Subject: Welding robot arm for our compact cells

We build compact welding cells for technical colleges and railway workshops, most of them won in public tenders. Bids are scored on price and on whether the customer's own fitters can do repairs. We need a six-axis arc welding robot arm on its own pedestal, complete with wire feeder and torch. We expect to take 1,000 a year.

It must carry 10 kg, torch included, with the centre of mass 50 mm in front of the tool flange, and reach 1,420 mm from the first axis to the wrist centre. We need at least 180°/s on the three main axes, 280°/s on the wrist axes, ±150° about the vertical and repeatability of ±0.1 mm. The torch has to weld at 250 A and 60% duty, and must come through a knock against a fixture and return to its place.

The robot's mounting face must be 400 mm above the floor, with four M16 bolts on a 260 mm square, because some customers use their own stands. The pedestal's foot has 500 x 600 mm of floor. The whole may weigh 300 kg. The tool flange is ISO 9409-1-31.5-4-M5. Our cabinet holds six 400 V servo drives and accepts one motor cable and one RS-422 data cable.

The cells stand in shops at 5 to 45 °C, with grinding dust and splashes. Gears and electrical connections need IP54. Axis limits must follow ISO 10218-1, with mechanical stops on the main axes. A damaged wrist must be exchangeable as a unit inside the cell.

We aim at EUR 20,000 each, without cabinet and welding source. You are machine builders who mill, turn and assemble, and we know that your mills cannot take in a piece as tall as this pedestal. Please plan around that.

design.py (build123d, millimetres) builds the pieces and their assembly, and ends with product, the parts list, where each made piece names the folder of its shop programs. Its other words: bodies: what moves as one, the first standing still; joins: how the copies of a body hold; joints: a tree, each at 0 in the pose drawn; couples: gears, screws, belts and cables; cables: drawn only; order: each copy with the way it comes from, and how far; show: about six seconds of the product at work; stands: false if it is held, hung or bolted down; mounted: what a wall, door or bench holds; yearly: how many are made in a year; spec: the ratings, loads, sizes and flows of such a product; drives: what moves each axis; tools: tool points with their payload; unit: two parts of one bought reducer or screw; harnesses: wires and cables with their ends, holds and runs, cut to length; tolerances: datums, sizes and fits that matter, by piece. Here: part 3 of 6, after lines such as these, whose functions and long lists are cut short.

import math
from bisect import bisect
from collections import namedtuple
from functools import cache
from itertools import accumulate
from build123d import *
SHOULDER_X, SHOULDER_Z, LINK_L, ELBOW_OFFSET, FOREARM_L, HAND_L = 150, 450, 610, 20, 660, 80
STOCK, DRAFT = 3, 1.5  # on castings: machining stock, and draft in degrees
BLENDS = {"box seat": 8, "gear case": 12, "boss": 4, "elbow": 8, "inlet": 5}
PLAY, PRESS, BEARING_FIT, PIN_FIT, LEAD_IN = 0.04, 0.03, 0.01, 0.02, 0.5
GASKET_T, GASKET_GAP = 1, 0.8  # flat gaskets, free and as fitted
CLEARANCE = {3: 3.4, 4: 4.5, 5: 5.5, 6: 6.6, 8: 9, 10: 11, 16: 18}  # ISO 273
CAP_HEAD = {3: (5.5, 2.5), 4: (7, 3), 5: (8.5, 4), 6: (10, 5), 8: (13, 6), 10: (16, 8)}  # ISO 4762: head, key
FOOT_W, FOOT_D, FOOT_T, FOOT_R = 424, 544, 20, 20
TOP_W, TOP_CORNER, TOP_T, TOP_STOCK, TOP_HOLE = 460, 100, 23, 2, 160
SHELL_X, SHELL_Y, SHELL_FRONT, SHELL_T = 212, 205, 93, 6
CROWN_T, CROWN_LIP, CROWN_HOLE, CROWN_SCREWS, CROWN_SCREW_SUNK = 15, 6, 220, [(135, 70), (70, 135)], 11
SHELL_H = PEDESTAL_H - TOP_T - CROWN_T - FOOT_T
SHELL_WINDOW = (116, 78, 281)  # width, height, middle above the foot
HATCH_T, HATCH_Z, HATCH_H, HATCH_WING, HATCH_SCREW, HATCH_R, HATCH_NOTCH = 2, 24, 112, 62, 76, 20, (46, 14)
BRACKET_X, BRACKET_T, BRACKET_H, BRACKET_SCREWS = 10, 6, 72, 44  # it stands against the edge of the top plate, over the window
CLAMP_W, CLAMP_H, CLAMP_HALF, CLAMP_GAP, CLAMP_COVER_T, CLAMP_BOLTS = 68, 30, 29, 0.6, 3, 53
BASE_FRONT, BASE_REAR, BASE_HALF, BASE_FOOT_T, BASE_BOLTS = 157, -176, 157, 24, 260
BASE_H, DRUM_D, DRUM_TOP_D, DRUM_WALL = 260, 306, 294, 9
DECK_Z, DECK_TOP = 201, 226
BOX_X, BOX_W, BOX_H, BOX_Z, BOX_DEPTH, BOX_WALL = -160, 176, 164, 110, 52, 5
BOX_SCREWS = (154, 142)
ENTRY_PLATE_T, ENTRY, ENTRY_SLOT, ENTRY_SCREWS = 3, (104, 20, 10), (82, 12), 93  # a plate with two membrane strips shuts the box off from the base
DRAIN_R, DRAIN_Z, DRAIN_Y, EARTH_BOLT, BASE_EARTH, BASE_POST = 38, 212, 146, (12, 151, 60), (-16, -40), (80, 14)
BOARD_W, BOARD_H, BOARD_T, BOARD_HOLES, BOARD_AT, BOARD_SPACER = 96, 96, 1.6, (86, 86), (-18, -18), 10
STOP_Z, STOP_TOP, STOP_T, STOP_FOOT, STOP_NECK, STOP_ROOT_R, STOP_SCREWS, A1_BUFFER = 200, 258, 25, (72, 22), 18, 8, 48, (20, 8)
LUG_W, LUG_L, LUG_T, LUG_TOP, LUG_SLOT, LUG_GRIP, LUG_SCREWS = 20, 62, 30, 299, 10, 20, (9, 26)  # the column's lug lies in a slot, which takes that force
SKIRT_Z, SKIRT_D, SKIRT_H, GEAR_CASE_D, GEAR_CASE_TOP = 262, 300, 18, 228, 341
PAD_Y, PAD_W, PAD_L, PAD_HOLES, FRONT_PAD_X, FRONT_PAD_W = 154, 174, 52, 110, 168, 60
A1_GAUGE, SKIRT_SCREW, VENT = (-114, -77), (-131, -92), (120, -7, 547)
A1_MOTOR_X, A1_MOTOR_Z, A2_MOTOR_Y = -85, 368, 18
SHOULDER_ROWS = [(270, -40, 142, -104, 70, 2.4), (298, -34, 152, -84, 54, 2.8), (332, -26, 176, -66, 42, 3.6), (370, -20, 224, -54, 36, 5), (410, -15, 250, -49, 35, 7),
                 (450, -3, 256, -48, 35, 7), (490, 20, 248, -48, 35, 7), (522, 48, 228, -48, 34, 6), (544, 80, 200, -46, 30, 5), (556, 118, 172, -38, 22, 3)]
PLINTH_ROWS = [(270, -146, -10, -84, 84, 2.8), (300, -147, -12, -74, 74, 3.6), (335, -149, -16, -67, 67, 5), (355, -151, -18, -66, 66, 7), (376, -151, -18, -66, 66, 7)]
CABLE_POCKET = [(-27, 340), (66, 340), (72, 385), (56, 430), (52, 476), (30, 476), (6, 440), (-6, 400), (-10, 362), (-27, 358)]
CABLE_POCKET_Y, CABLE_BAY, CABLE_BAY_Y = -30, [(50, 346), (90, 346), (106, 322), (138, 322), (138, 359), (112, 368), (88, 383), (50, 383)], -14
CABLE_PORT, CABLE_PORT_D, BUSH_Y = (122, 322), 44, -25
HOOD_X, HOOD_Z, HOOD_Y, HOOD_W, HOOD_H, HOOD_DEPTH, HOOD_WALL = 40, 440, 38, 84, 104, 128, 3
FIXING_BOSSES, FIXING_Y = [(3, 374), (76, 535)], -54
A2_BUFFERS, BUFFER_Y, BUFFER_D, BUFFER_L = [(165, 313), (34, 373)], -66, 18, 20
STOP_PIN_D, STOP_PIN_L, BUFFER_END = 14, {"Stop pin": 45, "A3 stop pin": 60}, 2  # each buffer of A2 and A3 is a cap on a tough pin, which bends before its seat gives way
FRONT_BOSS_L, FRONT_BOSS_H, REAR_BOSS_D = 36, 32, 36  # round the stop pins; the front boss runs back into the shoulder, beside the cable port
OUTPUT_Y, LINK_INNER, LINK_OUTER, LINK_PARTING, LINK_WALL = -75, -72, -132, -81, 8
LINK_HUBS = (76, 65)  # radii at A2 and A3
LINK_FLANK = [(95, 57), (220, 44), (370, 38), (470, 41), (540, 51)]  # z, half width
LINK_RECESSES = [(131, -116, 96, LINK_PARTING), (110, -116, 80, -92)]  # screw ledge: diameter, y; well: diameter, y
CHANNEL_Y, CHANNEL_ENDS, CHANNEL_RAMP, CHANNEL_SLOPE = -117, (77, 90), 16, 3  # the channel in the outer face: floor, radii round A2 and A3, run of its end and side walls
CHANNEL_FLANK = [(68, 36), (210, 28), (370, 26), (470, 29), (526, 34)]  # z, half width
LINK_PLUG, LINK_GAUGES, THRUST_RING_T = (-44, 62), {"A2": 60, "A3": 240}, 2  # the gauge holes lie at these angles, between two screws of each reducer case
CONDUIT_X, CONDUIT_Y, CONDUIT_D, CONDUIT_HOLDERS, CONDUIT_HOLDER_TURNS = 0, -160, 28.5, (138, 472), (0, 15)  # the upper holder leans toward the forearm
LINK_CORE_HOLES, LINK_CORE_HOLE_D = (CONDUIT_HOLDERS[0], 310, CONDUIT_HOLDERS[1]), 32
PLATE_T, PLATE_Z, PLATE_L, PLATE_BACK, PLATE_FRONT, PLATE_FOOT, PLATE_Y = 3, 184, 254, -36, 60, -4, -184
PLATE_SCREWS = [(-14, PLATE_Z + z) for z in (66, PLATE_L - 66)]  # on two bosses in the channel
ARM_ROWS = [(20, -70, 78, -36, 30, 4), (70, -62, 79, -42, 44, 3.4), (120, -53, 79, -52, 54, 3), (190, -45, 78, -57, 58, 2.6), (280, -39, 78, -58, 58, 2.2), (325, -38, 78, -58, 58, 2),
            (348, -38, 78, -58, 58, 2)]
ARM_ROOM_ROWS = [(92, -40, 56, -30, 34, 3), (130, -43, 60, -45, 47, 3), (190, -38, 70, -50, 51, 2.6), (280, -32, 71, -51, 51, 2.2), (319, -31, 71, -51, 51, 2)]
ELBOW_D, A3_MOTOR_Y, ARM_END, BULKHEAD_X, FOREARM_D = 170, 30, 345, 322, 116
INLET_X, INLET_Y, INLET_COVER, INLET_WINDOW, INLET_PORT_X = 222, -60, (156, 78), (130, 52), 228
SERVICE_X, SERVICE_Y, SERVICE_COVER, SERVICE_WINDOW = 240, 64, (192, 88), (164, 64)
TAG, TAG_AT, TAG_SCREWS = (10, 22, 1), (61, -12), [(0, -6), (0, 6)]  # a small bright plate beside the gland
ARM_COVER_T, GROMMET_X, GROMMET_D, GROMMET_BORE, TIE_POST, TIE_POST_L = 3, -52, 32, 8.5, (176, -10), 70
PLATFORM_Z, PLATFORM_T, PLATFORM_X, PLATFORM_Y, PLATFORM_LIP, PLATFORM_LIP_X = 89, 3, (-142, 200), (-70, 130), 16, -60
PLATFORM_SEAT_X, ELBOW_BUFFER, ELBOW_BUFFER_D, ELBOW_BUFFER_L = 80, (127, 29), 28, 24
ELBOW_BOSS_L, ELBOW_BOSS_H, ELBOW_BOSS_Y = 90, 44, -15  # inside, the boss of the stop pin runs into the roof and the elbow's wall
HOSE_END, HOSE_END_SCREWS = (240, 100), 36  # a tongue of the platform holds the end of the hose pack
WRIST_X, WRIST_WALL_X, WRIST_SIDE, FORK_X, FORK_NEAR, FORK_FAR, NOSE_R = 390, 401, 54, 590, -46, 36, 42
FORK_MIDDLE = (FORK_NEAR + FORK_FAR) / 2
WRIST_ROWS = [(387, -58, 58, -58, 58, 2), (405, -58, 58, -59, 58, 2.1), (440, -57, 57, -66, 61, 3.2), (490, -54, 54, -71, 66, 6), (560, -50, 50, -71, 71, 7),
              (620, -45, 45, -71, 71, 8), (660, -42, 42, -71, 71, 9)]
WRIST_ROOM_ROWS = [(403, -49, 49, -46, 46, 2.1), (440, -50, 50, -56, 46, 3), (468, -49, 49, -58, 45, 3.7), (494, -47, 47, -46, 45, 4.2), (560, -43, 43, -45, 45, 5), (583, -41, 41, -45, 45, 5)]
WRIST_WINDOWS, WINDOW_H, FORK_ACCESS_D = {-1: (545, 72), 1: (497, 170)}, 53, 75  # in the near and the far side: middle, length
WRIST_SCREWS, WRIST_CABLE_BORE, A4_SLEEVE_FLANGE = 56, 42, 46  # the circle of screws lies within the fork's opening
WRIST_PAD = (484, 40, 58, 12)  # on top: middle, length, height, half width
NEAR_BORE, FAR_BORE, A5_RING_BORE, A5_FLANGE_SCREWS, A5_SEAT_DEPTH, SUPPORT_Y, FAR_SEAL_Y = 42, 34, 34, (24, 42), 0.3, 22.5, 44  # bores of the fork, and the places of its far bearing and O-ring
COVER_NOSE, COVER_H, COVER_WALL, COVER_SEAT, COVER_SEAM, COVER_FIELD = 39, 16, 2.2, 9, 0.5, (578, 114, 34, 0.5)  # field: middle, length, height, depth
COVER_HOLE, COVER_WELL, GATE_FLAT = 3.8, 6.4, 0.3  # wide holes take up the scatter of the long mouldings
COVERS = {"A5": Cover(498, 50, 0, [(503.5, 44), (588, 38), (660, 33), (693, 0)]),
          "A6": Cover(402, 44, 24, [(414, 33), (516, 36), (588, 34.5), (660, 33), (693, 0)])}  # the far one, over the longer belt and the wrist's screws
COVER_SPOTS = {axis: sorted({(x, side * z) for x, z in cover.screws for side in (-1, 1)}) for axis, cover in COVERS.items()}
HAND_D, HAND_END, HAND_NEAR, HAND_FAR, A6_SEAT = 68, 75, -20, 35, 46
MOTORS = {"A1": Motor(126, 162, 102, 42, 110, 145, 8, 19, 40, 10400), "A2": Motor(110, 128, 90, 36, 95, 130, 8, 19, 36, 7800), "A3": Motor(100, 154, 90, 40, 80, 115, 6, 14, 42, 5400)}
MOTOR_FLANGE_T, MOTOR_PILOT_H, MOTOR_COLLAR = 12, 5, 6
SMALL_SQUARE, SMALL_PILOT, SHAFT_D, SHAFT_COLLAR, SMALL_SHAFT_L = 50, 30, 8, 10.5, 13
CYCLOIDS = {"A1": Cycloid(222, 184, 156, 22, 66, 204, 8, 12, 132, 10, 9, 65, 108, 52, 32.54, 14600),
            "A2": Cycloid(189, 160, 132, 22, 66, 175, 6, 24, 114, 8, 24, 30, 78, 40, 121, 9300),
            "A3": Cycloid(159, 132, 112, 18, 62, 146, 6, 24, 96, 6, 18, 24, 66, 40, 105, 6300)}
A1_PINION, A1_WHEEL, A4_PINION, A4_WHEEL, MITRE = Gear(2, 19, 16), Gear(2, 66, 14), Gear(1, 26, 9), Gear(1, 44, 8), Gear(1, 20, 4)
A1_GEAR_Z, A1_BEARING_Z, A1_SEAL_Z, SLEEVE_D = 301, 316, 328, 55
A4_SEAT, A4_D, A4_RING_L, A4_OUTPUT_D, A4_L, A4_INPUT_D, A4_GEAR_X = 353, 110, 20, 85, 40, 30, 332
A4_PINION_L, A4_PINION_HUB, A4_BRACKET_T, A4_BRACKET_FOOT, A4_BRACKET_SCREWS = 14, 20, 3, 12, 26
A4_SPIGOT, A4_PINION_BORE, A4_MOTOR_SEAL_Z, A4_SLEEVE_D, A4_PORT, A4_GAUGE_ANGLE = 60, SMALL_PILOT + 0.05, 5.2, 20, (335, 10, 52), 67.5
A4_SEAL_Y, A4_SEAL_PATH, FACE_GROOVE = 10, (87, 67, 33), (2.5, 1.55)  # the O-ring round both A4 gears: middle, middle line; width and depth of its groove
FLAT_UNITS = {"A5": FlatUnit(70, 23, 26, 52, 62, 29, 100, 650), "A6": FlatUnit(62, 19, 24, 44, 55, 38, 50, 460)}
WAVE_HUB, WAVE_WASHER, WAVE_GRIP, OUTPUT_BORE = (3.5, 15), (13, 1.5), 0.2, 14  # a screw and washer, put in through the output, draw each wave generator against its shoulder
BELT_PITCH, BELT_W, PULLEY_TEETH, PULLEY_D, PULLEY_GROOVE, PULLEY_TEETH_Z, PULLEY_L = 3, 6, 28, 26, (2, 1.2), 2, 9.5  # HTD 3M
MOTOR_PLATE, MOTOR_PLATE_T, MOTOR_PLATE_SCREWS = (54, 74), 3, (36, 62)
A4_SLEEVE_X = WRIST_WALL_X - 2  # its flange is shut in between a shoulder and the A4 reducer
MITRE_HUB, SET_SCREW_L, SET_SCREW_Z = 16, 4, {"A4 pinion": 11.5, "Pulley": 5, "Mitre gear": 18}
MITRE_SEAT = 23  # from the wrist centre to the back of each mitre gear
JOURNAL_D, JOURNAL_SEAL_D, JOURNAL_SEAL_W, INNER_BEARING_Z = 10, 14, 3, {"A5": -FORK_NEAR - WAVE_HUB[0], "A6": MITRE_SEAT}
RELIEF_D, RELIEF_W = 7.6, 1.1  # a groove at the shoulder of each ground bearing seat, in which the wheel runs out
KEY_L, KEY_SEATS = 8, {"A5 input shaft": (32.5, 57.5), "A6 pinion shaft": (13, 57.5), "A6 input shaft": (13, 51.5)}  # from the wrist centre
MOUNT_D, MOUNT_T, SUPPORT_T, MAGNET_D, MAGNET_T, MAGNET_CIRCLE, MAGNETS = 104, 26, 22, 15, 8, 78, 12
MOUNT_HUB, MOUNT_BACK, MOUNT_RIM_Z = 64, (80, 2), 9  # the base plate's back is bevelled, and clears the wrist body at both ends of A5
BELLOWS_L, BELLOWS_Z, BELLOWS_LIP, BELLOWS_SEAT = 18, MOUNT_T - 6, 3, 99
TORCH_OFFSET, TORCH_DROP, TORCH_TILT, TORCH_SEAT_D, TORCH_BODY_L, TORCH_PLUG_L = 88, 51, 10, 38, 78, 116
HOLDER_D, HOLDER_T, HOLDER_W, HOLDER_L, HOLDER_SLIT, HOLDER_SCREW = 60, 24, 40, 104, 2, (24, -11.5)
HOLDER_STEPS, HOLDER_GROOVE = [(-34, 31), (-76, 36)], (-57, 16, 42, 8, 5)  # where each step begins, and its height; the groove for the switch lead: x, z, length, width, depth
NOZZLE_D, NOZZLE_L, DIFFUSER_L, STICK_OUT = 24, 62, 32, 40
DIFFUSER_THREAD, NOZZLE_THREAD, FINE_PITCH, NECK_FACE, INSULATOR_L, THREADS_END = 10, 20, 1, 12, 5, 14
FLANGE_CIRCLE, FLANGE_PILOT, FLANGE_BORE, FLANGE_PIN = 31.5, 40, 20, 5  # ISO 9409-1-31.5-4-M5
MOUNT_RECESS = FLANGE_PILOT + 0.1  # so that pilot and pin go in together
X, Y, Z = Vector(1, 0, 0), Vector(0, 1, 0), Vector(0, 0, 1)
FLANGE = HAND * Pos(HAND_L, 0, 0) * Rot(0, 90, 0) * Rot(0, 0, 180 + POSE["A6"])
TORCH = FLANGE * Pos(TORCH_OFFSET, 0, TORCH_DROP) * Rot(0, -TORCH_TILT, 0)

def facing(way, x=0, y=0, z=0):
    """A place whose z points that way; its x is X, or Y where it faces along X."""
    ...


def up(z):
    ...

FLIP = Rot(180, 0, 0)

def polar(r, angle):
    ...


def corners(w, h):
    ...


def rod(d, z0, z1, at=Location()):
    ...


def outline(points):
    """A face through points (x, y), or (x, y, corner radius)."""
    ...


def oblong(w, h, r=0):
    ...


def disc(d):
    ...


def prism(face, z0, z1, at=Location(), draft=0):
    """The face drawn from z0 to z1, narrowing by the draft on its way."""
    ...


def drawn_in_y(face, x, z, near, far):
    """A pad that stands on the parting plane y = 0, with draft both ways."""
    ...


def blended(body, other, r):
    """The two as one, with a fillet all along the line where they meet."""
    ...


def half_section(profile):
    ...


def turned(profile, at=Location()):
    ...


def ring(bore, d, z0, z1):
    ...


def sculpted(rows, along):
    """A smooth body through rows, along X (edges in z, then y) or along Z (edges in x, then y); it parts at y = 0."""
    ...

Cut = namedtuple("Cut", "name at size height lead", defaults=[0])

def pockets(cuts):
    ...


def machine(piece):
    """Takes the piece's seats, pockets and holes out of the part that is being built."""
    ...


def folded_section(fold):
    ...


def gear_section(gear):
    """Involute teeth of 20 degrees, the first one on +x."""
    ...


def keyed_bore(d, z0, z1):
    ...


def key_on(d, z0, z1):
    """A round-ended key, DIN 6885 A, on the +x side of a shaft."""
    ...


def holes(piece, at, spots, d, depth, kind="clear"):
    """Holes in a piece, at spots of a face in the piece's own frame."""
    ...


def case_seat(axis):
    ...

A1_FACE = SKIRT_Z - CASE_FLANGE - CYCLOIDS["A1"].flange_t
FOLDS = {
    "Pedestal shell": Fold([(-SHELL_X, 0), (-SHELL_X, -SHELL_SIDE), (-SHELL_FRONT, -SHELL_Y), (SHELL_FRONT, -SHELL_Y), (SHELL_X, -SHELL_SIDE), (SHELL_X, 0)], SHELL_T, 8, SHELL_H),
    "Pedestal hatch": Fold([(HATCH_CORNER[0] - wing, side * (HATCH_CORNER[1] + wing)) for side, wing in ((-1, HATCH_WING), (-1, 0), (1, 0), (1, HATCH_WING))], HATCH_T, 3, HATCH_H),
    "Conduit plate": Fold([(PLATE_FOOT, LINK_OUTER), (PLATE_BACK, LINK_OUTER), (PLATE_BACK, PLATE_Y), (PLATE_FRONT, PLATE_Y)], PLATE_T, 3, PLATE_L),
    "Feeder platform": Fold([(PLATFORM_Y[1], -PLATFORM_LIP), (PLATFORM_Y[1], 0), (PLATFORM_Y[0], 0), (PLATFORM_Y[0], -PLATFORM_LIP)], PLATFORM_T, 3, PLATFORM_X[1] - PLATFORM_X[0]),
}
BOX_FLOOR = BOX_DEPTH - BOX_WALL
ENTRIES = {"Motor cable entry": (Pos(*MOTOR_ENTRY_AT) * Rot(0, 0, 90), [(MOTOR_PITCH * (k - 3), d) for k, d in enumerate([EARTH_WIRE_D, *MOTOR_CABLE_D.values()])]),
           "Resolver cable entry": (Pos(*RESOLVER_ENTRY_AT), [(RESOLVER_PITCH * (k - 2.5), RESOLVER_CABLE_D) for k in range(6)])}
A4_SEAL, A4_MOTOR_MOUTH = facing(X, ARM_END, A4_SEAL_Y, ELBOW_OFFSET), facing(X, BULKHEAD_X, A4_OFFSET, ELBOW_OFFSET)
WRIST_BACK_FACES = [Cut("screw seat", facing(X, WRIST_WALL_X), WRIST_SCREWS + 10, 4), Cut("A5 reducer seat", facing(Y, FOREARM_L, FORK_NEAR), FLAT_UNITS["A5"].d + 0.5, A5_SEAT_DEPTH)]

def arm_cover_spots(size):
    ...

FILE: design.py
# ================================================================ castings: each has its outer body with stock, its cored rooms, and its machining
@cache
def base_casting():
    with BuildPart() as part:
        foot = outline([(x, y, 24) for x, y in ((BASE_REAR, -BASE_HALF), (BASE_FRONT, -BASE_HALF), (BASE_FRONT, BASE_HALF), (BASE_REAR, BASE_HALF))])
        add(prism(foot, -STOCK, BASE_FOOT_T + 2, draft=2))
        fillet(part.edges().group_by(Axis.Z)[-1], 2)
        drum = turned([(0, 0), (DRUM_D, 0), (DRUM_TOP_D, BASE_H + STOCK), (0, BASE_H + STOCK)])
        add(blended(drum, prism(oblong(110, BOX_W + 14, 12), 0, BOX_Z + BOX_H / 2 + 3, Pos(BOX_X + 47, 0, 0), 1.2), BLENDS["box seat"]))
        add(prism(oblong(50, STOP_FOOT[0] + 8, 8), BOX_Z + BOX_H / 2, STOP_Z + STOP_FOOT[1] + 4, Pos(BOX_X + 21.5, 0, 0), 1.2))  # seat of the stop block
        for side in (-1, 1):
            add(prism(oblong(64, 30, 12), 0, BASE_H - 16, Pos(12, side * (DRUM_D / 2 - 14), 0), 1.2))  # side rib
        r = DRUM_D / 2 - DRUM_WALL
        well = outline([(0, DECK_TOP + STOCK), (88, DECK_TOP + STOCK), (94, DECK_TOP - 4, 6), (r - 8, DECK_TOP - 4, 8), (r - 6.5, BASE_H + STOCK), (0, BASE_H + STOCK)])
        revolve(Plane.XZ * well, Axis.Z, mode=Mode.SUBTRACT)
        add(prism(disc(20), DECK_TOP - 5, BASE_H + STOCK, Pos(*A1_GAUGE), 1.2))  # boss for the gauge pin
        add(prism(oblong(26, 54, 3), DECK_TOP - 5, DECK_TOP - 1, Pos(0, 113), 3))  # over the drain
    return part.part


@cache
def base_rooms():
    r = DRUM_D / 2 - DRUM_WALL
    drum = outline([(0, -STOCK), (r, -STOCK), (r - 6, DECK_Z + 4, 12), (88, DECK_Z + 4, 6), (82, DECK_Z - STOCK), (22, DECK_Z - STOCK), (21, DECK_TOP + 5), (0, DECK_TOP + 5)])
    window = prism(oblong(BOX_W - 22, BOX_H - 22, 34), -75, 12, facing(-X, BOX_X, 0, BOX_Z))
    bosses = [rod(26, 70, DRAIN_Y, facing(Y, z=DRAIN_Z)), rod(24, -20, 0, facing(Y, *EARTH_BOLT))]  # round the drain and the earth bolt
    return [Solid.revolve(Plane.XZ * drum, 360, Axis.Z) - bosses + window]


def make_base():
    with BuildPart() as part:
        add(base_casting())
        add(base_rooms(), mode=Mode.SUBTRACT)
        machine("Base")
    return part.part


@cache
def connector_box_casting():
    with BuildPart() as part:
        add(prism(oblong(BOX_W, BOX_H, 10), -2, BOX_DEPTH + 2, draft=2))
        room = (BOX_W - 2 * BOX_WALL, BOX_H - 2 * BOX_WALL)
        posts = [prism(oblong(28, 28, 8), BOX_DEPTH, -3, Pos(*corner), 2) for corner in corners(*room)]
        add(prism(oblong(*room, 6), -2, BOX_FLOOR - 2, draft=2) - posts, mode=Mode.SUBTRACT)
    return part.part


def make_connector_box():
    with BuildPart() as part:
        add(connector_box_casting())
        machine("Connector box")
    return part.part


@cache
def column_casting():
    with BuildPart() as part:
        low, rim = SKIRT_Z - 10, SKIRT_Z + SKIRT_H
        gear_case = outline([(0, low), (SKIRT_D / 2, low), (SKIRT_D / 2, rim, 5), (GEAR_CASE_D / 2 + 2, rim + 12, 14), (GEAR_CASE_D / 2 - 4, GEAR_CASE_TOP - 10, 16), (0, GEAR_CASE_TOP + 6)])
        plinth = sculpted(PLINTH_ROWS, Z) & drawn_in_y(oblong(300, 200), A1_MOTOR_X, A1_MOTOR_Z + STOCK + 1 - 100, -100, 100)
        lower_boss, upper_boss = [drawn_in_y(face, x, z, FIXING_Y - STOCK, 4) for face, (x, z) in zip((oblong(34, 44, 6), disc(34)), FIXING_BOSSES)]
        shoulder = blended(sculpted(SHOULDER_ROWS, Z), upper_boss, BLENDS["boss"])
        add(blended(Solid.revolve(Plane.XZ * gear_case, 360, Axis.Z), plinth + shoulder, BLENDS["gear case"]))
        add(lower_boss)
        for side in (-1, 1):
            add(drawn_in_y(oblong(PAD_L, 42, 6), side * (PAD_W + 8 - PAD_L) / 2, rim - 14, -PAD_Y - STOCK, PAD_Y + STOCK))  # pads for the lifting gear
        add(drawn_in_y(oblong(40, 54, 4), FRONT_PAD_X + STOCK - 20, rim - 6, -FRONT_PAD_W / 2, FRONT_PAD_W / 2))  # seat of the stop lug
        add(prism(oblong(50, 30, 6), 0, 106, facing(-Y, -122, 0, SKIRT_Z), DRAFT))  # lug for the skirt screw
        add(drawn_in_y(oblong(HOOD_W, HOOD_H, 8), HOOD_X, HOOD_Z, -4, HOOD_Y + STOCK))  # seat of the cable hood
        add(drawn_in_y(oblong(24, 52, 8), HOOD_X - HOOD_W / 2, 410, -4, HOOD_Y + STOCK))
        (x, z), rear = A2_BUFFERS
        add(drawn_in_y(oblong(FRONT_BOSS_L, FRONT_BOSS_H, 15), x - (FRONT_BOSS_L - FRONT_BOSS_H) / 2, z, BUFFER_Y - STOCK, 10))  # bosses of the stop pins
        add(drawn_in_y(disc(REAR_BOSS_D), *rear, BUFFER_Y - STOCK, 10))
        under, crown = SKIRT_Z - 2 * STOCK + 0.2, SHOULDER_ROWS[-1][0] - 0.1
        add(drawn_in_y(oblong(600, crown - under), 0, (under + crown) / 2, -200, 200), mode=Mode.INTERSECT)  # draft on the crown and under the skirt
    return part.part


@cache
def column_rooms():
    a1, a2, shoulder = CYCLOIDS["A1"], CYCLOIDS["A2"], facing(Y, SHOULDER_X, 0, SHOULDER_Z)
    gears = turned([(0, SKIRT_Z - 12), (a1.body - 2 * STOCK, SKIRT_Z - 12), (a1.body - 2 * STOCK, A1_GEAR_Z - 13), (140, A1_GEAR_Z - 13), (140, A1_BEARING_Z - STOCK),
                    (SLEEVE_D - 4, A1_BEARING_Z - STOCK), (SLEEVE_D - 4, GEAR_CASE_TOP + 4), (0, GEAR_CASE_TOP + 4)])
    pinion = turned([(0, A1_GEAR_Z - 14), (50, A1_GEAR_Z - 14), (54, A1_BEARING_Z + 4), (88, A1_BEARING_Z + 20), (88, A1_MOTOR_Z + 8), (0, A1_MOTOR_Z + 8)], Pos(A1_MOTOR_X, 0, 0))
    cables = prism(outline([(x, z, 5) for x, z in CABLE_POCKET]), -CABLE_POCKET_Y, -70, facing(-Y))
    bay = prism(outline([(x, z, 5) for x, z in CABLE_BAY]), -CABLE_BAY_Y, -68, facing(-Y))
    cup = turned([(0, -62), (a2.body - 2 * STOCK, -62), (a2.body - 2 * STOCK, -9), (70, -9), (70, A2_MOTOR_Y + 5), (0, A2_MOTOR_Y + 5)], shoulder)
    motor = prism(oblong(MOTORS["A2"].square, MOTORS["A2"].square, 10), A2_MOTOR_Y + STOCK, 46, shoulder)
    port = rod(CABLE_PORT_D, -110, 70, facing(Y, CABLE_PORT[0], 0, CABLE_PORT[1]))
    return [gears + pinion + cables + bay + port, cup + motor]


def make_column():
    with BuildPart() as part:
        add(column_casting())
        for room in column_rooms():
            add(room, mode=Mode.SUBTRACT)
        machine("Column")
    return part.part


def link_section(y, inset):
    """The link arm's outline at y: two hubs and two hollow flanks that leave them on a tangent."""
    leave = (14, 13)
    radii = [r - inset for r in LINK_HUBS]
    low, high = polar(radii[0], leave[0]), polar(radii[1], -leave[1])
    edges = [Edge.make_three_point_arc((-low[0], y, low[1]), (0, y, -radii[0]), (low[0], y, low[1])),
             Edge.make_three_point_arc((high[0], y, LINK_L + high[1]), (0, y, LINK_L + radii[1]), (-high[0], y, LINK_L + high[1]))]
    for side in (1, -1):
        points = [Vector(side * x, y, z) for x, z in (low, *((half - inset, z) for z, half in LINK_FLANK), (high[0], LINK_L + high[1]))]
        ways = [Vector(side * x, 0, z) for x, z in (polar(1, 90 + leave[0]), polar(1, 90 - leave[1]))]
        edges.append(Edge.make_spline(points, ways))
    return Wire([edges[0], edges[2], edges[1], edges[3]])


def channel_section(y):
    """The channel's outline at y: it follows both flanks, and ends in an arc round each hub."""
    sunk = (y - LINK_OUTER) / (CHANNEL_Y - LINK_OUTER)
    shifts = [CHANNEL_RAMP * sunk, *[0] * (len(CHANNEL_FLANK) - 2), -CHANNEL_RAMP * sunk]
    front, rear = [[Vector(side * (half - CHANNEL_SLOPE * sunk), y, z + shift) for (z, half), shift in zip(CHANNEL_FLANK, shifts)] for side in (1, -1)]
    return Wire([Edge.make_three_point_arc(rear[0], (0, y, CHANNEL_ENDS[0] + shifts[0]), front[0]), Edge.make_spline(front),
                 Edge.make_three_point_arc(front[-1], (0, y, LINK_L - CHANNEL_ENDS[1] + shifts[-1]), rear[-1]), Edge.make_spline(rear[::-1])])


def link_channel():
    channel = Solid.make_loft([channel_section(y) for y in (LINK_OUTER - 1, CHANNEL_Y)], ruled=True)
    bosses = [prism(oblong(40, 18, 8), -CHANNEL_Y - 1, 2 - LINK_OUTER, facing(-Y, x - 11, 0, z), 3) for x, z in PLATE_SCREWS]
    return channel.fillet(3, channel.faces().sort_by(Axis.Y)[-1].edges()) - bosses


@cache
def link_arm_casting():
    with BuildPart() as part:
        levels = [(LINK_INNER - 1, 5), (LINK_INNER - 2.5, 2), (LINK_INNER - 6, 0.5), (LINK_PARTING, 0), (LINK_OUTER + 6, 1), (LINK_OUTER + 2, 2.6), (LINK_OUTER, 6)]
        add(Solid.make_loft([link_section(*level) for level in levels], ruled=True))
        add(link_channel(), mode=Mode.SUBTRACT)
        for z, radius, (ledge_d, ledge_y, well_d, well_y) in zip((0, LINK_L), LINK_HUBS, LINK_RECESSES):
            hub = facing(Y, 0, 0, z)
            add(prism(disc(2 * radius - 5), LINK_PARTING, LINK_INNER + STOCK, hub, DRAFT))
            add(prism(disc(ledge_d - 4), LINK_OUTER - 1, ledge_y - STOCK, hub, 2), mode=Mode.SUBTRACT)
            well = outline([(0, ledge_y - 4), (well_d / 2, ledge_y - 4), (well_d / 2 - 2, well_y, 5), (0, well_y)])
            add(hub * Solid.revolve(Plane.XZ * well, 360, Axis.Z), mode=Mode.SUBTRACT)
    return part.part


@cache
def link_arm_rooms():
    flank = [(half - LINK_WALL - 1, min(z, LINK_L - LINK_HUBS[1] - 12)) for z, half in LINK_FLANK]
    hollow = prism(outline([(x, z, 12) for x, z in flank] + [(-x, z, 12) for x, z in flank[::-1]]), -LINK_INNER + LINK_WALL, -CHANNEL_Y - LINK_WALL, facing(-Y))
    hollow = hollow.fillet(5, hollow.edges().filter_by(Plane.XZ))
    return [hollow + [rod(LINK_CORE_HOLE_D, LINK_INNER - 12, LINK_INNER, facing(Y, 0, 0, z)) for z in LINK_CORE_HOLES]]


def make_link_arm():
    with BuildPart() as part:
        add(link_arm_casting())
        add(link_arm_rooms(), mode=Mode.SUBTRACT)
        machine("Link arm")
    return part.part

@cache
def arm_housing_casting():
    with BuildPart() as part:
        r, near, far = ELBOW_D / 2, case_seat("A3") - STOCK, A3_MOTOR_Y + STOCK
        barrel = outline([(0, near), (r - 1.5, near), (r, 0), (r - 1, far, 14), (0, far)])
        inlet = prism(oblong(INLET_COVER[0] + 6, INLET_COVER[1] + 6, 12), 0, STOCK - INLET_Y, facing(-Y, INLET_X, 0, ELBOW_OFFSET), DRAFT)
        elbow = blended(facing(Y) * Solid.revolve(Plane.XZ * barrel, 360, Axis.Z), sculpted(ARM_ROWS, X), BLENDS["elbow"])
        add(blended(elbow, inlet, BLENDS["inlet"]) & drawn_in_y(oblong(2 * (ARM_END + STOCK) - 0.2, 300), 0, 0, -80, 80))  # draft on the stock of the front face
        add(drawn_in_y(oblong(124, 40, 6), PLATFORM_SEAT_X, PLATFORM_Z + STOCK - 20, -32, 28))  # seat of the platform
        add(prism(oblong(SERVICE_COVER[0] + 6, SERVICE_COVER[1] + 6, 12), 0, STOCK + SERVICE_Y, facing(Y, SERVICE_X, 0, ELBOW_OFFSET), DRAFT))
        add(prism(oblong(ELBOW_BOSS_H + 16, ELBOW_BOSS_H, 20), 0, STOCK - INLET_Y - 1, facing(-Y, ELBOW_BUFFER[0] + 8, 0, ELBOW_BUFFER[1]), DRAFT))  # seat of the buffer
    return part.part


@cache
def arm_housing_rooms():
    inlet = prism(oblong(*INLET_WINDOW, 12), 0, 6 - INLET_Y, facing(-Y, INLET_X, 0, ELBOW_OFFSET))
    service = prism(oblong(SERVICE_WINDOW[0] - 5, SERVICE_WINDOW[1] - 5, 6), 8, 6 + SERVICE_Y, facing(Y, SERVICE_X, 0, ELBOW_OFFSET))
    (x, z), off = ELBOW_BUFFER, (ELBOW_BOSS_L - ELBOW_BOSS_H) / 2
    boss = prism(oblong(ELBOW_BOSS_L, ELBOW_BOSS_L, 20), -INLET_Y, -ELBOW_BOSS_Y, facing(-Y, x - off, 0, z + off), 3)
    return [sculpted(ARM_ROOM_ROWS, X) - boss + inlet + service, turned([(0, -58), (126, -58), (126, -13), (74, -13), (74, A3_MOTOR_Y + 6), (0, A3_MOTOR_Y + 6)], facing(Y))]


def make_arm_housing():
    with BuildPart() as part:
        add(arm_housing_casting())
        for room in arm_housing_rooms():
            add(room, mode=Mode.SUBTRACT)
        machine("Arm housing")
        (w, h, r), (width, depth) = A4_SEAL_PATH, FACE_GROOVE
        add(prism((oblong(w + width, h + width, r + width / 2) - oblong(w - width, h - width, r - width / 2)).face(), -depth, 0, A4_SEAL), mode=Mode.SUBTRACT)
        add(turned([(0, 0), (A4_PINION_BORE + 2 * LEAD_IN, 0), (A4_PINION_BORE, LEAD_IN), (0, LEAD_IN)], A4_MOTOR_MOUTH), mode=Mode.SUBTRACT)
    return part.part


@cache
def wrist_body_casting():
    nose = [(FOREARM_L + x + 1, -z, z, *WRIST_ROWS[-1][3:]) for x, z in (polar(NOSE_R, a) for a in (78, 66, 54, 42, 30, 18, 8))]
    with BuildPart() as part:
        add(sculpted(WRIST_ROWS + nose, X))
        rear, front = WRIST_X - STOCK + 0.1, FOREARM_L + NOSE_R
        add(drawn_in_y(oblong(front - rear, 2 * FOREARM_D), (rear + front) / 2, 0, -FOREARM_D, WRIST_SIDE + STOCK), mode=Mode.INTERSECT)
        add(prism(oblong(300, 2 * FOREARM_D), 80, WRIST_SIDE + STOCK, facing(-Y, COVERS["A5"].rear + 151), 3), mode=Mode.SUBTRACT)  # the near cover lies flush in this step
        x, length, top, half = WRIST_PAD
        add(drawn_in_y(oblong(length, 16, 2), x, top - 8, -half, half))
        cover = COVERS["A6"]
        add(prism(oblong(110, 2 * cover.half + 5, cover.corner), 10, WRIST_SIDE + STOCK, facing(Y, cover.rear + 52), DRAFT))  # seat of the far cover
    return part.part


def wrist_fork_room():
    return drawn_in_y(oblong(136, 124, 3), FORK_X + 68, 0, FORK_NEAR + 2, FORK_FAR - 2)


@cache
def wrist_body_rooms():
    windows = [prism(oblong(length - 5, WINDOW_H - 5, 6), 0, WRIST_SIDE + 6, facing(Y * side, x)) for side, (x, length) in WRIST_WINDOWS.items()]
    return [sculpted(WRIST_ROOM_ROWS, X) + windows + rod(FORK_ACCESS_D, FORK_X - 12, FORK_X + 4, facing(X, 0, FORK_MIDDLE)) + wrist_fork_room() + rod(WRIST_CABLE_BORE - 5, WRIST_X - 6, WRIST_WALL_X + 6, facing(X))]


def make_wrist_body():
    with BuildPart() as part:
        add(wrist_body_casting())
        add(wrist_body_rooms(), mode=Mode.SUBTRACT)
        add(pockets(WRIST_BACK_FACES), mode=Mode.SUBTRACT)
        machine("Wrist body")
    return part.part


@cache
def swivel_housing_casting():
    with BuildPart() as part:
        add(drawn_in_y(disc(HAND_D + 4), 0, 0, HAND_NEAR - 2, HAND_FAR + 2))
        add(rod(HAND_D, -2, HAND_END + 3, facing(X)) & drawn_in_y(oblong(HAND_END + 2, 100), HAND_END / 2 + 1, 0, -40, 40))
    return part.part


def swivel_housing_rooms():
    return [rod(34, HAND_NEAR + 7, HAND_FAR + 4, facing(Y)), rod(FLAT_UNITS["A6"].d - 4, A6_SEAT + 2, HAND_END + 5, facing(X))]


def make_swivel_housing():
    with BuildPart() as part:
        add(swivel_housing_casting())
        add(swivel_housing_rooms(), mode=Mode.SUBTRACT)
        machine("Swivel housing")
    return part.part


# ================================================================ plate and sheet
def make_pedestal_foot():
    with BuildPart() as part:
        with BuildSketch():
            RectangleRounded(FOOT_W, FOOT_D, FOOT_R)
            Circle(SHELL_Y - 55, mode=Mode.SUBTRACT)  # the hose pack comes up from the floor here
        extrude(amount=FOOT_T)
        machine("Pedestal foot")
    return part.part


def make_pedestal_top():
    with BuildPart() as part:
        with BuildSketch() as sketch:
            Rectangle(TOP_W, TOP_W)
            chamfer(sketch.vertices(), TOP_CORNER)
            Circle(TOP_HOLE / 2, mode=Mode.SUBTRACT)
        extrude(amount=TOP_T)
        machine("Pedestal top")
    return part.part


def make_pedestal_crown():
    with BuildPart() as part:
        with BuildSketch() as sketch:
            Rectangle(2 * SHELL_X, 2 * SHELL_Y)
            chamfer(sketch.vertices(), SHELL_X - SHELL_FRONT)
            offset(amount=CROWN_LIP, kind=Kind.INTERSECTION)
            Circle(CROWN_HOLE / 2, mode=Mode.SUBTRACT)
        extrude(amount=CROWN_T)
        machine("Pedestal crown")
    return part.part


def make_pedestal_shell():
    with BuildPart() as part:
        extrude(folded_section(FOLDS["Pedestal shell"]), SHELL_H)
        extrude(facing(Y, 0, -SHELL_Y, SHELL_WINDOW[2]) * oblong(*SHELL_WINDOW[:2], 10), SHELL_T, mode=Mode.SUBTRACT)
        extrude(facing(X, z=HATCH_Z - FOOT_T + HATCH_H / 2) * oblong(100, HATCH_H - 30, 10), SHELL_X, both=True, mode=Mode.SUBTRACT)  # hand holes
        machine("Pedestal shell")
    return part.part


def make_pedestal_hatch():
    with BuildPart() as part:
        extrude(folded_section(FOLDS["Pedestal hatch"]), HATCH_H)
        fillet(part.edges().group_by(Axis.Z)[-1].sort_by(Axis.X)[:2], HATCH_R)
        for side, corner in zip((-1, 1), FOLDS["Pedestal hatch"].path[::3]):  # the wings clear the foot's weld
            add(prism(oblong(10, 2 * HATCH_NOTCH[0]), 0, HATCH_NOTCH[1], Pos(*corner) * Rot(0, 0, 45 * side)), mode=Mode.SUBTRACT)
        machine("Pedestal hatch")
    return part.part


def make_hose_bracket():
    with BuildPart() as part:
        with BuildSketch(), Locations((0, BRACKET_H / 2)):
            RectangleRounded(CLAMP_W, BRACKET_H, 3)
        extrude(amount=BRACKET_T)
        machine("Hose bracket")
    return part.part


def make_conduit_plate():
    with BuildPart() as part:
        extrude(folded_section(FOLDS["Conduit plate"]), PLATE_L)
        extrude(facing(X, PLATE_BACK, (LINK_OUTER + PLATE_Y) / 2, 110) * oblong(20, 18, 6), PLATE_T, mode=Mode.SUBTRACT)
        with BuildSketch(Plane(facing(-Y, 0, PLATE_Y))):  # a hole and two notches for cable ties
            with Locations((-8, PLATE_L - 9)):
                Circle(2.5)
            with Locations((PLATE_FRONT, 100), (PLATE_FRONT, PLATE_L - 60)):
                RectangleRounded(16, 24, 4)
        extrude(amount=-PLATE_T, mode=Mode.SUBTRACT)
        extrude(facing(X, PLATE_BACK, (LINK_OUTER + PLATE_Y) / 2, PLATE_L - 28) * oblong(20, 26, 4), PLATE_T, mode=Mode.SUBTRACT)
        machine("Conduit plate")
    return part.part


def make_feeder_platform():
    fold = FOLDS["Feeder platform"]
    with BuildPart() as part:
        extrude(folded_section(fold), fold.length)
        with BuildSketch(), Locations(*[(y, 0) for y in PLATFORM_Y]):  # the tail is flat
            Rectangle(2 * (fold.r + fold.t + 3), 4 * PLATFORM_LIP)
        extrude(amount=PLATFORM_LIP_X - PLATFORM_X[0], mode=Mode.SUBTRACT)
        x, y = HOSE_END[0] - PLATFORM_X[0], HOSE_END[1]
        tongue = outline([(y - 70, fold.length - 20), (y + 18, fold.length - 20), (y + 18, x + 28, 10), (y - 18, x + 28, 10)])
        extrude(facing(-Y) * tongue, fold.t)
        machine("Feeder platform")
    return part.part


def make_inlet_cover():
    with BuildPart() as part:
        with BuildSketch():
            RectangleRounded(*INLET_COVER, 10)
            with Locations((INLET_PORT_X - INLET_X, 0)):
                Circle(CONDUIT_D / 2, mode=Mode.SUBTRACT)
        extrude(amount=ARM_COVER_T)
        machine("Inlet cover")
    return part.part


def make_inlet_tag():
    with BuildPart() as part:
        with BuildSketch():
            RectangleRounded(*TAG)
        extrude(amount=ARM_COVER_T)
        machine("Inlet tag")
    return part.part


def make_service_cover():
    with BuildPart() as part:
        with BuildSketch():
            RectangleRounded(*SERVICE_COVER, 10)
            with Locations((GROMMET_X, 0)):
                Circle(GROMMET_D / 2, mode=Mode.SUBTRACT)
        extrude(amount=ARM_COVER_T)
        machine("Service cover")
    return part.part


def make_motor_plate():
    with BuildPart() as part:
        with BuildSketch():
            RectangleRounded(*MOTOR_PLATE, 4)
            Circle(SMALL_PILOT / 2 + 0.25, mode=Mode.SUBTRACT)
            with GridLocations(*MOTOR_PLATE_SCREWS, 2, 2):  # slots, to tension the belt
                SlotOverall(CLEARANCE[4] + 3, CLEARANCE[4], mode=Mode.SUBTRACT)
        extrude(amount=MOTOR_PLATE_T)
        machine("Motor plate")
    return part.part


def make_entry_plate():
    with BuildPart() as part:
        with BuildSketch():
            RectangleRounded(BOX_W, BOX_H, 10)
            with Locations(*[middle for middle, _ in ENTRIES.values()]):
                RectangleRounded(*ENTRY_SLOT, 3, mode=Mode.SUBTRACT)
        extrude(amount=ENTRY_PLATE_T)
        machine("Entry plate")
    return part.part


def make_thrust_ring(axis):
    size = CYCLOIDS[axis]
    width = CAP_HEAD[size.out_screw][0] + 3
    with BuildPart() as part:
        with BuildSketch():
            Circle((size.out_circle + width) / 2)
            Circle((size.out_circle - width) / 2, mode=Mode.SUBTRACT)
        extrude(amount=THRUST_RING_T)
        machine(f"{axis} thrust ring")
    return part.part


def flat_gasket(outer, inner, spots, screw):
    with BuildPart() as part:
        with BuildSketch():
            add(outer)
            add(inner, mode=Mode.SUBTRACT)
            with Locations(*spots):
                Circle(CLEARANCE[screw] / 2, mode=Mode.SUBTRACT)
        extrude(amount=GASKET_T)
    return part.part


def make_box_gasket():
    return flat_gasket(oblong(BOX_W, BOX_H, 10), oblong(BOX_W - 16, BOX_H - 16, 36), corners(*BOX_SCREWS), 5)


def make_inlet_gasket():
    return flat_gasket(oblong(*INLET_COVER, 10), oblong(INLET_WINDOW[0] + 2, INLET_WINDOW[1] + 2, 12), arm_cover_spots(INLET_COVER), 4)


def make_service_gasket():
    return flat_gasket(oblong(*SERVICE_COVER, 10), oblong(SERVICE_COVER[0] - 10, SERVICE_WINDOW[1] + 1, 6), arm_cover_spots(SERVICE_COVER), 4)


def make_wrist_gasket(axis):
    window = wrist_cover_outline(axis, 3.5) - [Pos(*spot) * disc(10.5) for spot in COVER_SPOTS[axis]]
    return flat_gasket(wrist_cover_outline(axis, 0), window.faces().sort_by(SortBy.AREA)[-1], COVER_SPOTS[axis], 3)


# ================================================================ turned pieces: closed profiles of (diameter, z), or (diameter, z, chamfer)
def plain_ring(bore, d, z0, z1, edge=0.3):
    return [(*corner, edge) for corner in ring(bore, d, z0, z1)]


def shaft_profile(z0, *lengths):
    """lengths: each diameter, and the z at which it ends. A short cone leads up to each bearing seat, and a chamfer to a seal's journal."""
    starts = [z0, *(z for _, z in lengths)]
    points = [corner for (d, z), start in zip(lengths, starts) for corner in ((d, start), (d, z))]
    points[1:-1] = [(d, z + (d == BEARING_SEAT_D) * LEAD_IN * ((a[0] == HUB_SEAT_D) - (b[0] == HUB_SEAT_D))) for a, (d, z), b in zip(points, points[1:], points[2:])]
    return [(0, z0), (*points[0], 0.3), *[(d, z, 0.3) if d == JOURNAL_D else (d, z) for d, z in points[1:-1]], (*points[-1], 0.3), (0, starts[-1])]


def sealed_shaft_profile(axis, z0):
    z = INNER_BEARING_Z[axis]
    return shaft_profile(z0, (HUB_SEAT_D, z), (BEARING_SEAT_D, z + 5), (JOURNAL_D, FLANGE_TOP - 5), (BEARING_SEAT_D, FLANGE_TOP), (HUB_SEAT_D, SHAFT_END))


def reliefs(profile):
    """A groove wherever a bearing seat ends against a collar."""
    return [(RELIEF_D, a[1] - RELIEF_W * (a[0] < b[0]), RELIEF_W) for a, b in zip(profile, profile[1:]) if a[0] != b[0] and min(a[0], b[0]) == BEARING_SEAT_D]


def bearing_flange_head(axis, spigot, head):
    """From the spigot over the head, and down the bore past the outer bearing and the seal to the inner bearing."""
    outer, inner = FLANGE_TOP - 5 - END_FLOAT, INNER_BEARING_Z[axis] + 5
    seal = inner + 0.5 + JOURNAL_SEAL_W
    return [(spigot, WRIST_SIDE), (head, WRIST_SIDE, 0.3), (head, FLANGE_TOP, 0.3), (BEARING_BORE, FLANGE_TOP, 0.3), (BEARING_BORE, outer), (JOURNAL_D + 2, outer), (JOURNAL_D + 2, seal),
            (JOURNAL_SEAL_D, seal), (JOURNAL_SEAL_D, inner, 0.2), (BEARING_BORE, inner)]


def tip_d(gear):
    return gear.module * (gear.teeth + 2)


SLEEVE_L, PINION_L, GEAR_HOUSING_L = GEAR_CASE_TOP + 11 - A1_FACE, A1_MOTOR_Z - A1_GEAR_Z + 1 - MOTOR_COLLAR, WRIST_X - ARM_END - 1
FLANGE_TOP, SHAFT_END, A4_SLEEVE_L = WRIST_SIDE + 3, WRIST_SIDE + 3 + PULLEY_L, A4_SLEEVE_X - BULKHEAD_X + 2
HUB_SEAT_D, BEARING_SEAT_D = SHAFT_D - BEARING_FIT, SHAFT_D + 0.007  # g6 for the hubs, k5 for the bearings
BEARING_BORE, END_FLOAT = 16 + BEARING_FIT, 0.05  # H7
SHOULDER_GAP = 0.1  # the A5 flange seats by its head; its shoulder only presses the O-ring
SPACER_L = A6_SEAT - MITRE_SEAT - 16 - 0.1  # short, so that the A6 reducer seats on its housing
PROFILES = {
    "A1 cable sleeve": [(50, 0, 0.5), (SLEEVE_D + 4 + 2 * PRESS, 0, 0.6), (SLEEVE_D + 4 + 2 * PRESS, 9.5), (SLEEVE_D, 9.5), (SLEEVE_D, SLEEVE_L, 1), (50, SLEEVE_L, 1)],
    "A1 centre gear": plain_ring(CYCLOIDS["A1"].input, tip_d(A1_WHEEL), 0, A1_WHEEL.width, LEAD_IN),
    "A1 pinion": [(19, 0, 0.5), (tip_d(A1_PINION), 0, 0.5), (tip_d(A1_PINION), A1_PINION.width, 0.5), (32, A1_PINION.width), (32, PINION_L, 0.5), (19, PINION_L, 0.5)],
    **{name: [(0, 0), (STOP_PIN_D + PRESS, 0, 1), (STOP_PIN_D + PRESS, length, 1), (0, length)] for name, length in STOP_PIN_L.items()},
    "A4 gear": plain_ring(A4_INPUT_D, tip_d(A4_WHEEL), 0, A4_WHEEL.width),
    "A4 pinion": [(SHAFT_D, 0, 0.3), (tip_d(A4_PINION), 0, 0.3), (tip_d(A4_PINION), A4_PINION.width, 0.3), (A4_PINION_HUB, A4_PINION.width), (A4_PINION_HUB, A4_PINION_L, 0.3), (SHAFT_D, A4_PINION_L, 0.3)],
    "A4 gear housing": [(56, -3), (A4_SPIGOT - PLAY, -3, 0.5), (A4_SPIGOT - PLAY, 0), (FOREARM_D, 0, 0.5), (FOREARM_D, GEAR_HOUSING_L, 0.5), (A4_D, GEAR_HOUSING_L, 0.8), (A4_D, A4_SEAT - ARM_END), (56, A4_SEAT - ARM_END)],
    "A4 cable sleeve": [(17, 0, 1), (A4_SLEEVE_FLANGE + 2 * PRESS, 0, 0.5), (A4_SLEEVE_FLANGE + 2 * PRESS, 6 - FACE_GROOVE[1]), (A4_SLEEVE_FLANGE - 5, 6 - FACE_GROOVE[1]), (A4_SLEEVE_FLANGE - 5, 5.9),
                        (A4_SLEEVE_D, 5.9), (A4_SLEEVE_D, A4_SLEEVE_L, 0.7), (17, A4_SLEEVE_L, 0.4)],
    "A5 bearing flange": [(BEARING_BORE, INNER_BEARING_Z["A5"], 0.3), (A5_RING_BORE - PIN_FIT, INNER_BEARING_Z["A5"], 0.5), (A5_RING_BORE - PIN_FIT, SHOULDER_GAP - FORK_NEAR),
                          (NEAR_BORE - PIN_FIT, SHOULDER_GAP - FORK_NEAR, 0.5), *bearing_flange_head("A5", NEAR_BORE - PIN_FIT, 55)],
    "A6 bearing flange": [(BEARING_BORE, MITRE_SEAT, 0.3), (MITRE_HUB + 2, MITRE_SEAT), (MITRE_HUB + 2, SUPPORT_Y - 1), (30 - BEARING_FIT, SUPPORT_Y - 1, 1),
                          (30 - BEARING_FIT, FORK_FAR), (FAR_BORE - PIN_FIT, FORK_FAR, 0.5), *bearing_flange_head("A6", FAR_BORE - PIN_FIT, 52)],
    "A5 input shaft": sealed_shaft_profile("A5", WAVE_GRIP - FORK_NEAR - WAVE_HUB[1]),
    "A6 pinion shaft": sealed_shaft_profile("A6", 11),
    "A6 input shaft": shaft_profile(11, (HUB_SEAT_D, MITRE_SEAT), (BEARING_SEAT_D, MITRE_SEAT + 16), (SHAFT_COLLAR, A6_SEAT + WAVE_HUB[0]), (HUB_SEAT_D, A6_SEAT + WAVE_HUB[1] - WAVE_GRIP)),
    "Bearing spacer": [(21, 0), (24 - 2 * PLAY, 0, 0.3), (24 - 2 * PLAY, SPACER_L, 0.3), (21, SPACER_L)],
    "Pulley": [(SHAFT_D, 0, 0.3), (SHAFT_COLLAR, 0), (SHAFT_COLLAR + 2, 0.6), (PULLEY_D + 5, 0.6), (PULLEY_D + 5, 1.8), (PULLEY_D, 1.8), (PULLEY_D, PULLEY_L, 0.3), (SHAFT_D, PULLEY_L, 0.3)],
    "Tool flange": [(FLANGE_BORE, -10), (FLAT_UNITS["A6"].output, -10), (FLAT_UNITS["A6"].output, -11.5, 0.3), (50, -11.5, 0.3), (50, -5, 0.5), (FLANGE_PILOT - PLAY / 2, -5),
                    (FLANGE_PILOT - PLAY / 2, 0, 0.3), (FLANGE_BORE, 0, 0.3)],
    "Mount base plate": [(16, 0), (MOUNT_RECESS, 0), (MOUNT_RECESS, -4, 0.5), (MOUNT_HUB, -4, 0.5), (MOUNT_HUB, MOUNT_BACK[1]), MOUNT_BACK, (MOUNT_D, MOUNT_RIM_Z), (MOUNT_D, MOUNT_T, 0.5), (16, MOUNT_T, 0.5)],
    "Mount support plate": [(0, 0), (MOUNT_D, 0, 0.5), (MOUNT_D, 14, 1), (MOUNT_D - 12, 14), (MOUNT_D - 12, SUPPORT_T, 1), (0, SUPPORT_T)],
    "Gas diffuser": [(5, 3), (DIFFUSER_THREAD, 3, 0.7), (DIFFUSER_THREAD, NECK_FACE), (13, NECK_FACE), (13, DIFFUSER_L, 0.5), (5, DIFFUSER_L)],
    "Gas nozzle": [(NOZZLE_THREAD + 0.4, 4.5), (NOZZLE_THREAD + 0.4, 2), (NOZZLE_D, 2, 0.5), (NOZZLE_D, 28), (18, NOZZLE_L), (15, NOZZLE_L), (15, NOZZLE_L - 4), (NOZZLE_THREAD - FINE_PITCH, 28),
                   (NOZZLE_THREAD - FINE_PITCH, THREADS_END), (NOZZLE_THREAD, THREADS_END), (NOZZLE_THREAD, 4.5)],
}
# Grooves in the outside: root diameter, z at which each begins, width.
GROOVES = {"Mount base plate": [(BELLOWS_SEAT, BELLOWS_Z, BELLOWS_LIP)], "Mount support plate": [(BELLOWS_SEAT, BELLOWS_Z + BELLOWS_L - BELLOWS_LIP - MOUNT_T, BELLOWS_LIP)],
           "Gas nozzle": [(NOZZLE_D - 1.2, z, 1.5) for z in (16, 21)], "A6 bearing flange": [(FAR_BORE - 3.1, FAR_SEAL_Y - 1.3, 2.65)],
           **{shaft: reliefs(PROFILES[shaft]) for shaft in KEY_SEATS}}


def turned_piece(name, gear=None, keyed=0):
    """A piece off the lathe, with its teeth, keyway and holes if it has any."""
    with BuildPart() as part:
        revolve(half_section(PROFILES[name]), Axis.Z)
        for root, z, width in GROOVES.get(name, ()):
            revolve(half_section(ring(root, 2 * root, z, z + width)), Axis.Z, mode=Mode.SUBTRACT)
        if gear:
            extrude(disc(tip_d(gear) + 2) - gear_section(gear), gear.width, mode=Mode.SUBTRACT)
        if keyed:
            add(keyed_bore(keyed, 0, max(p[1] for p in PROFILES[name])), mode=Mode.SUBTRACT)
        for z in KEY_SEATS.get(name, ()):
            add(key_on(SHAFT_D, z, z + KEY_L), mode=Mode.SUBTRACT)
        machine(name)
    return part.part


def make_a1_cable_sleeve():
    return turned_piece("A1 cable sleeve")


def make_a1_centre_gear():
    return turned_piece("A1 centre gear", A1_WHEEL)


def make_a1_pinion():
    return turned_piece("A1 pinion", A1_PINION, MOTORS["A1"].shaft)


def make_stop_pin():
    return turned_piece("Stop pin")


def make_a3_stop_pin():
    return turned_piece("A3 stop pin")


def make_a4_gear():
    return turned_piece("A4 gear", A4_WHEEL)


def make_a4_pinion():
    return turned_piece("A4 pinion", A4_PINION, SHAFT_D)


def make_a4_gear_housing():
    return turned_piece("A4 gear housing")


def make_a4_cable_sleeve():
    return turned_piece("A4 cable sleeve")


def make_a5_bearing_flange():
    return turned_piece("A5 bearing flange")


def make_a6_bearing_flange():
    return turned_piece("A6 bearing flange")


def make_a5_input_shaft():
    return turned_piece("A5 input shaft")


def make_a6_pinion_shaft():
    return turned_piece("A6 pinion shaft")


def make_a6_input_shaft():
    return turned_piece("A6 input shaft")


def make_bearing_spacer():
    return turned_piece("Bearing spacer")


def make_tool_flange():
    return turned_piece("Tool flange")


def make_mount_base_plate():
    return turned_piece("Mount base plate")


def make_mount_support_plate():
    return turned_piece("Mount support plate")


def make_gas_diffuser():
    return turned_piece("Gas diffuser")


def make_gas_nozzle():
    return turned_piece("Gas nozzle")


def make_pulley():
    width, depth = PULLEY_GROOVE
    with BuildPart() as part:
        add(turned_piece("Pulley", keyed=SHAFT_D))
        with BuildSketch(Plane.XY.offset(PULLEY_TEETH_Z)), PolarLocations(PULLEY_D / 2 - depth + width, PULLEY_TEETH):
            SlotOverall(2 * width, width)
        extrude(amount=PULLEY_L, mode=Mode.SUBTRACT)
    return part.part


holes("Gas diffuser", facing(X, 6.5, 0, NECK_FACE + INSULATOR_L + 2.5), [(0, 0)], 3, 13)  # gas ports
holes("Gas diffuser", up(DIFFUSER_L), [(0, 0)], 6, 10, "tap")


# ================================================================ milled and moulded pieces
def stop_block_outline():
    (width, foot), length = STOP_FOOT, STOP_TOP - STOP_Z
    half = [(width / 2, 0, 1), (width / 2, foot, 1), (STOP_NECK / 2, foot, STOP_ROOT_R), (STOP_NECK / 2, length, 1)]
    return outline(half + [(-x, y, r) for x, y, r in half[::-1]])


def make_stop_block():
    with BuildPart() as part:
        extrude(stop_block_outline(), STOP_T)
        machine("A1 stop block")
    return part.part


def make_stop_lug():
    with BuildPart() as part:
        Box(LUG_W, LUG_L, LUG_T, align=(Align.CENTER, Align.MIN, Align.MIN))
        machine("A1 stop lug")
    return part.part


def make_a4_motor_bracket():
    with BuildPart() as part:
        extrude(oblong(SMALL_SQUARE, SMALL_SQUARE), A4_BRACKET_FOOT)
        machine("A4 motor bracket")
    return part.part


def torch_holder_outline():
    with BuildSketch() as sketch:
        Circle(HOLDER_D / 2)
        RectangleRounded(HOLDER_L, HOLDER_W, 10, align=(Align.MAX, Align.CENTER))
        fillet([v for v in sketch.vertices() if abs(math.hypot(v.X, v.Y) - HOLDER_D / 2) < 0.01 and v.X < 0], 8)
    return sketch.sketch.face()


TORCH_SEAT = Cut("torch seat", up(HOLDER_T) * FLIP, TORCH_SEAT_D, HOLDER_T, LEAD_IN)

HOLDER_SEAT = TORCH.inverse() * FLANGE * up(MOUNT_T + SUPPORT_T) * FLIP


def torch_holder_body():
    with BuildPart() as part:
        extrude(torch_holder_outline(), HOLDER_T)
        for x, height in HOLDER_STEPS:
            extrude(torch_holder_outline() & Pos(x - HOLDER_L / 2, 0) * oblong(HOLDER_L, HOLDER_D), height)
    return part.part


def make_torch_holder():
    with BuildPart() as part:
        add(torch_holder_body())
        add(pockets([TORCH_SEAT]), mode=Mode.SUBTRACT)
        extrude(HOLDER_SEAT * oblong(2 * HOLDER_L, 2 * HOLDER_W), HOLDER_T, mode=Mode.SUBTRACT)
        Box(HOLDER_D, HOLDER_SLIT, HOLDER_T, align=(Align.MIN, Align.CENTER, Align.MIN), mode=Mode.SUBTRACT)
        machine("Torch holder")
    return part.part


def wrist_cover_outline(axis, inset, longer=0):
    cover = COVERS[axis]
    with BuildSketch() as sketch:
        with BuildLine():
            lean, rear = math.degrees(math.atan2(cover.half - COVER_NOSE, FOREARM_L - cover.rear)), cover.rear + inset - longer
            nose = CenterArc((FOREARM_L, 0), COVER_NOSE - inset, lean - 90, 180 - 2 * lean)
            half = (nose @ 1).Y + ((nose @ 1).X - rear) * math.tan(math.radians(lean))
            Polyline(nose @ 1, (rear, half), (rear, -half), nose @ 0)
        make_face()
        if cover.corner or longer:
            fillet(sketch.vertices().group_by(Axis.X)[0], (cover.corner or longer) - inset)
    return sketch.sketch.face()


def wrist_cover_body(axis, inset):
    """The cover's outside, or with an inset the room in it. The near one ends square, against its step in the casting."""
    cover = COVERS[axis]
    with BuildPart() as part:
        extrude(wrist_cover_outline(axis, inset, 0 if cover.corner else 20), COVER_H - inset, taper=6)
        fillet(part.edges().group_by(Axis.Z)[-1], 10 - inset)
        if not cover.corner:
            split(bisect_by=Plane((cover.rear + inset, 0, 0), z_dir=(1, 0, -0.02)))
            if inset:
                fillet([edge for edge in part.faces().sort_by(Axis.X)[0].edges() if edge.center().Z > 1], COVER_WALL / 2 + 0.2)
        elif not inset:  # a flat where the gate is cut off
            split(bisect_by=Plane((cover.rear + GATE_FLAT, 0, 0), z_dir=(1, 0, -0.02)))
    return part.part


def wrist_cover_room(axis):
    return (wrist_cover_body(axis, COVER_WALL) - [prism(disc(10.5), COVER_H, 0, Pos(*spot), 1) for spot in COVER_SPOTS[axis]]).solids().sort_by(SortBy.VOLUME)[-1]


def wrist_cover_hollows(axis):
    """The screw holes, and the sunk field in the cover's face."""
    x, length, height, depth = COVER_FIELD
    return [*[turned([(0, 0), (COVER_HOLE - 0.2, 0), (COVER_HOLE, COVER_SEAT), (COVER_WELL - 0.2, COVER_SEAT), (COVER_WELL, COVER_H + 1), (0, COVER_H + 1)], Pos(*spot)) for spot in COVER_SPOTS[axis]],
            prism(oblong(length, height, 2), COVER_H, COVER_H - depth, Pos(x, 0), 10)]


def make_wrist_cover(axis):
    with BuildPart() as part:
        add(wrist_cover_body(axis, 0))
        add(wrist_cover_room(axis), mode=Mode.SUBTRACT)
        add(wrist_cover_hollows(axis), mode=Mode.SUBTRACT)
    return part.part


def cable_hood_body(inset):
    with BuildPart() as part:
        extrude(oblong(HOOD_W - 2 * inset, HOOD_H - 2 * inset, 10 - inset), HOOD_DEPTH - inset, taper=1)
        fillet(part.edges().group_by(Axis.Z)[-1], 6 - inset)
    return part.part


def cable_hood_room():
    mouth = outline([(-32, 0), (32, 0), (25, HOOD_DEPTH - 9, 8), (-25, HOOD_DEPTH - 9, 8)])  # the cables leave downward
    return cable_hood_body(HOOD_WALL) + prism(mouth, 0, -HOOD_H / 2 - 6, facing(-Y))


def make_cable_hood():
    with BuildPart() as part:
        add(cable_hood_body(0))
        add(cable_hood_room(), mode=Mode.SUBTRACT)
        machine("Cable hood")
    return part.part


def make_resolver_board():
    with BuildPart() as part:
        with BuildSketch():
            Rectangle(BOARD_W, BOARD_H)
            with GridLocations(*BOARD_HOLES, 2, 2):
                Circle(1.6, mode=Mode.SUBTRACT)
        extrude(amount=BOARD_T)
    return part.part


# ================================================================ bought: motors
def revolved(profile, name=""):
    with BuildPart() as part:
        revolve(half_section(profile), Axis.Z)
        machine(name)
    return part.part


def groove(d, z):
    """A groove for an O-ring of 2 mm cord in a pilot."""
    return turned(ring(d - 3.1, d + 1, z - 1.35, z + 1.35))


def face_groove(bore, z, width, depth):
    """A groove for an O-ring of that bore in a face, as part of a profile that runs outward."""
    inner, outer = bore - 0.4, bore - 0.4 + 2 * width
    return [(inner, z), (inner, z + depth), (outer, z + depth), (outer, z)]
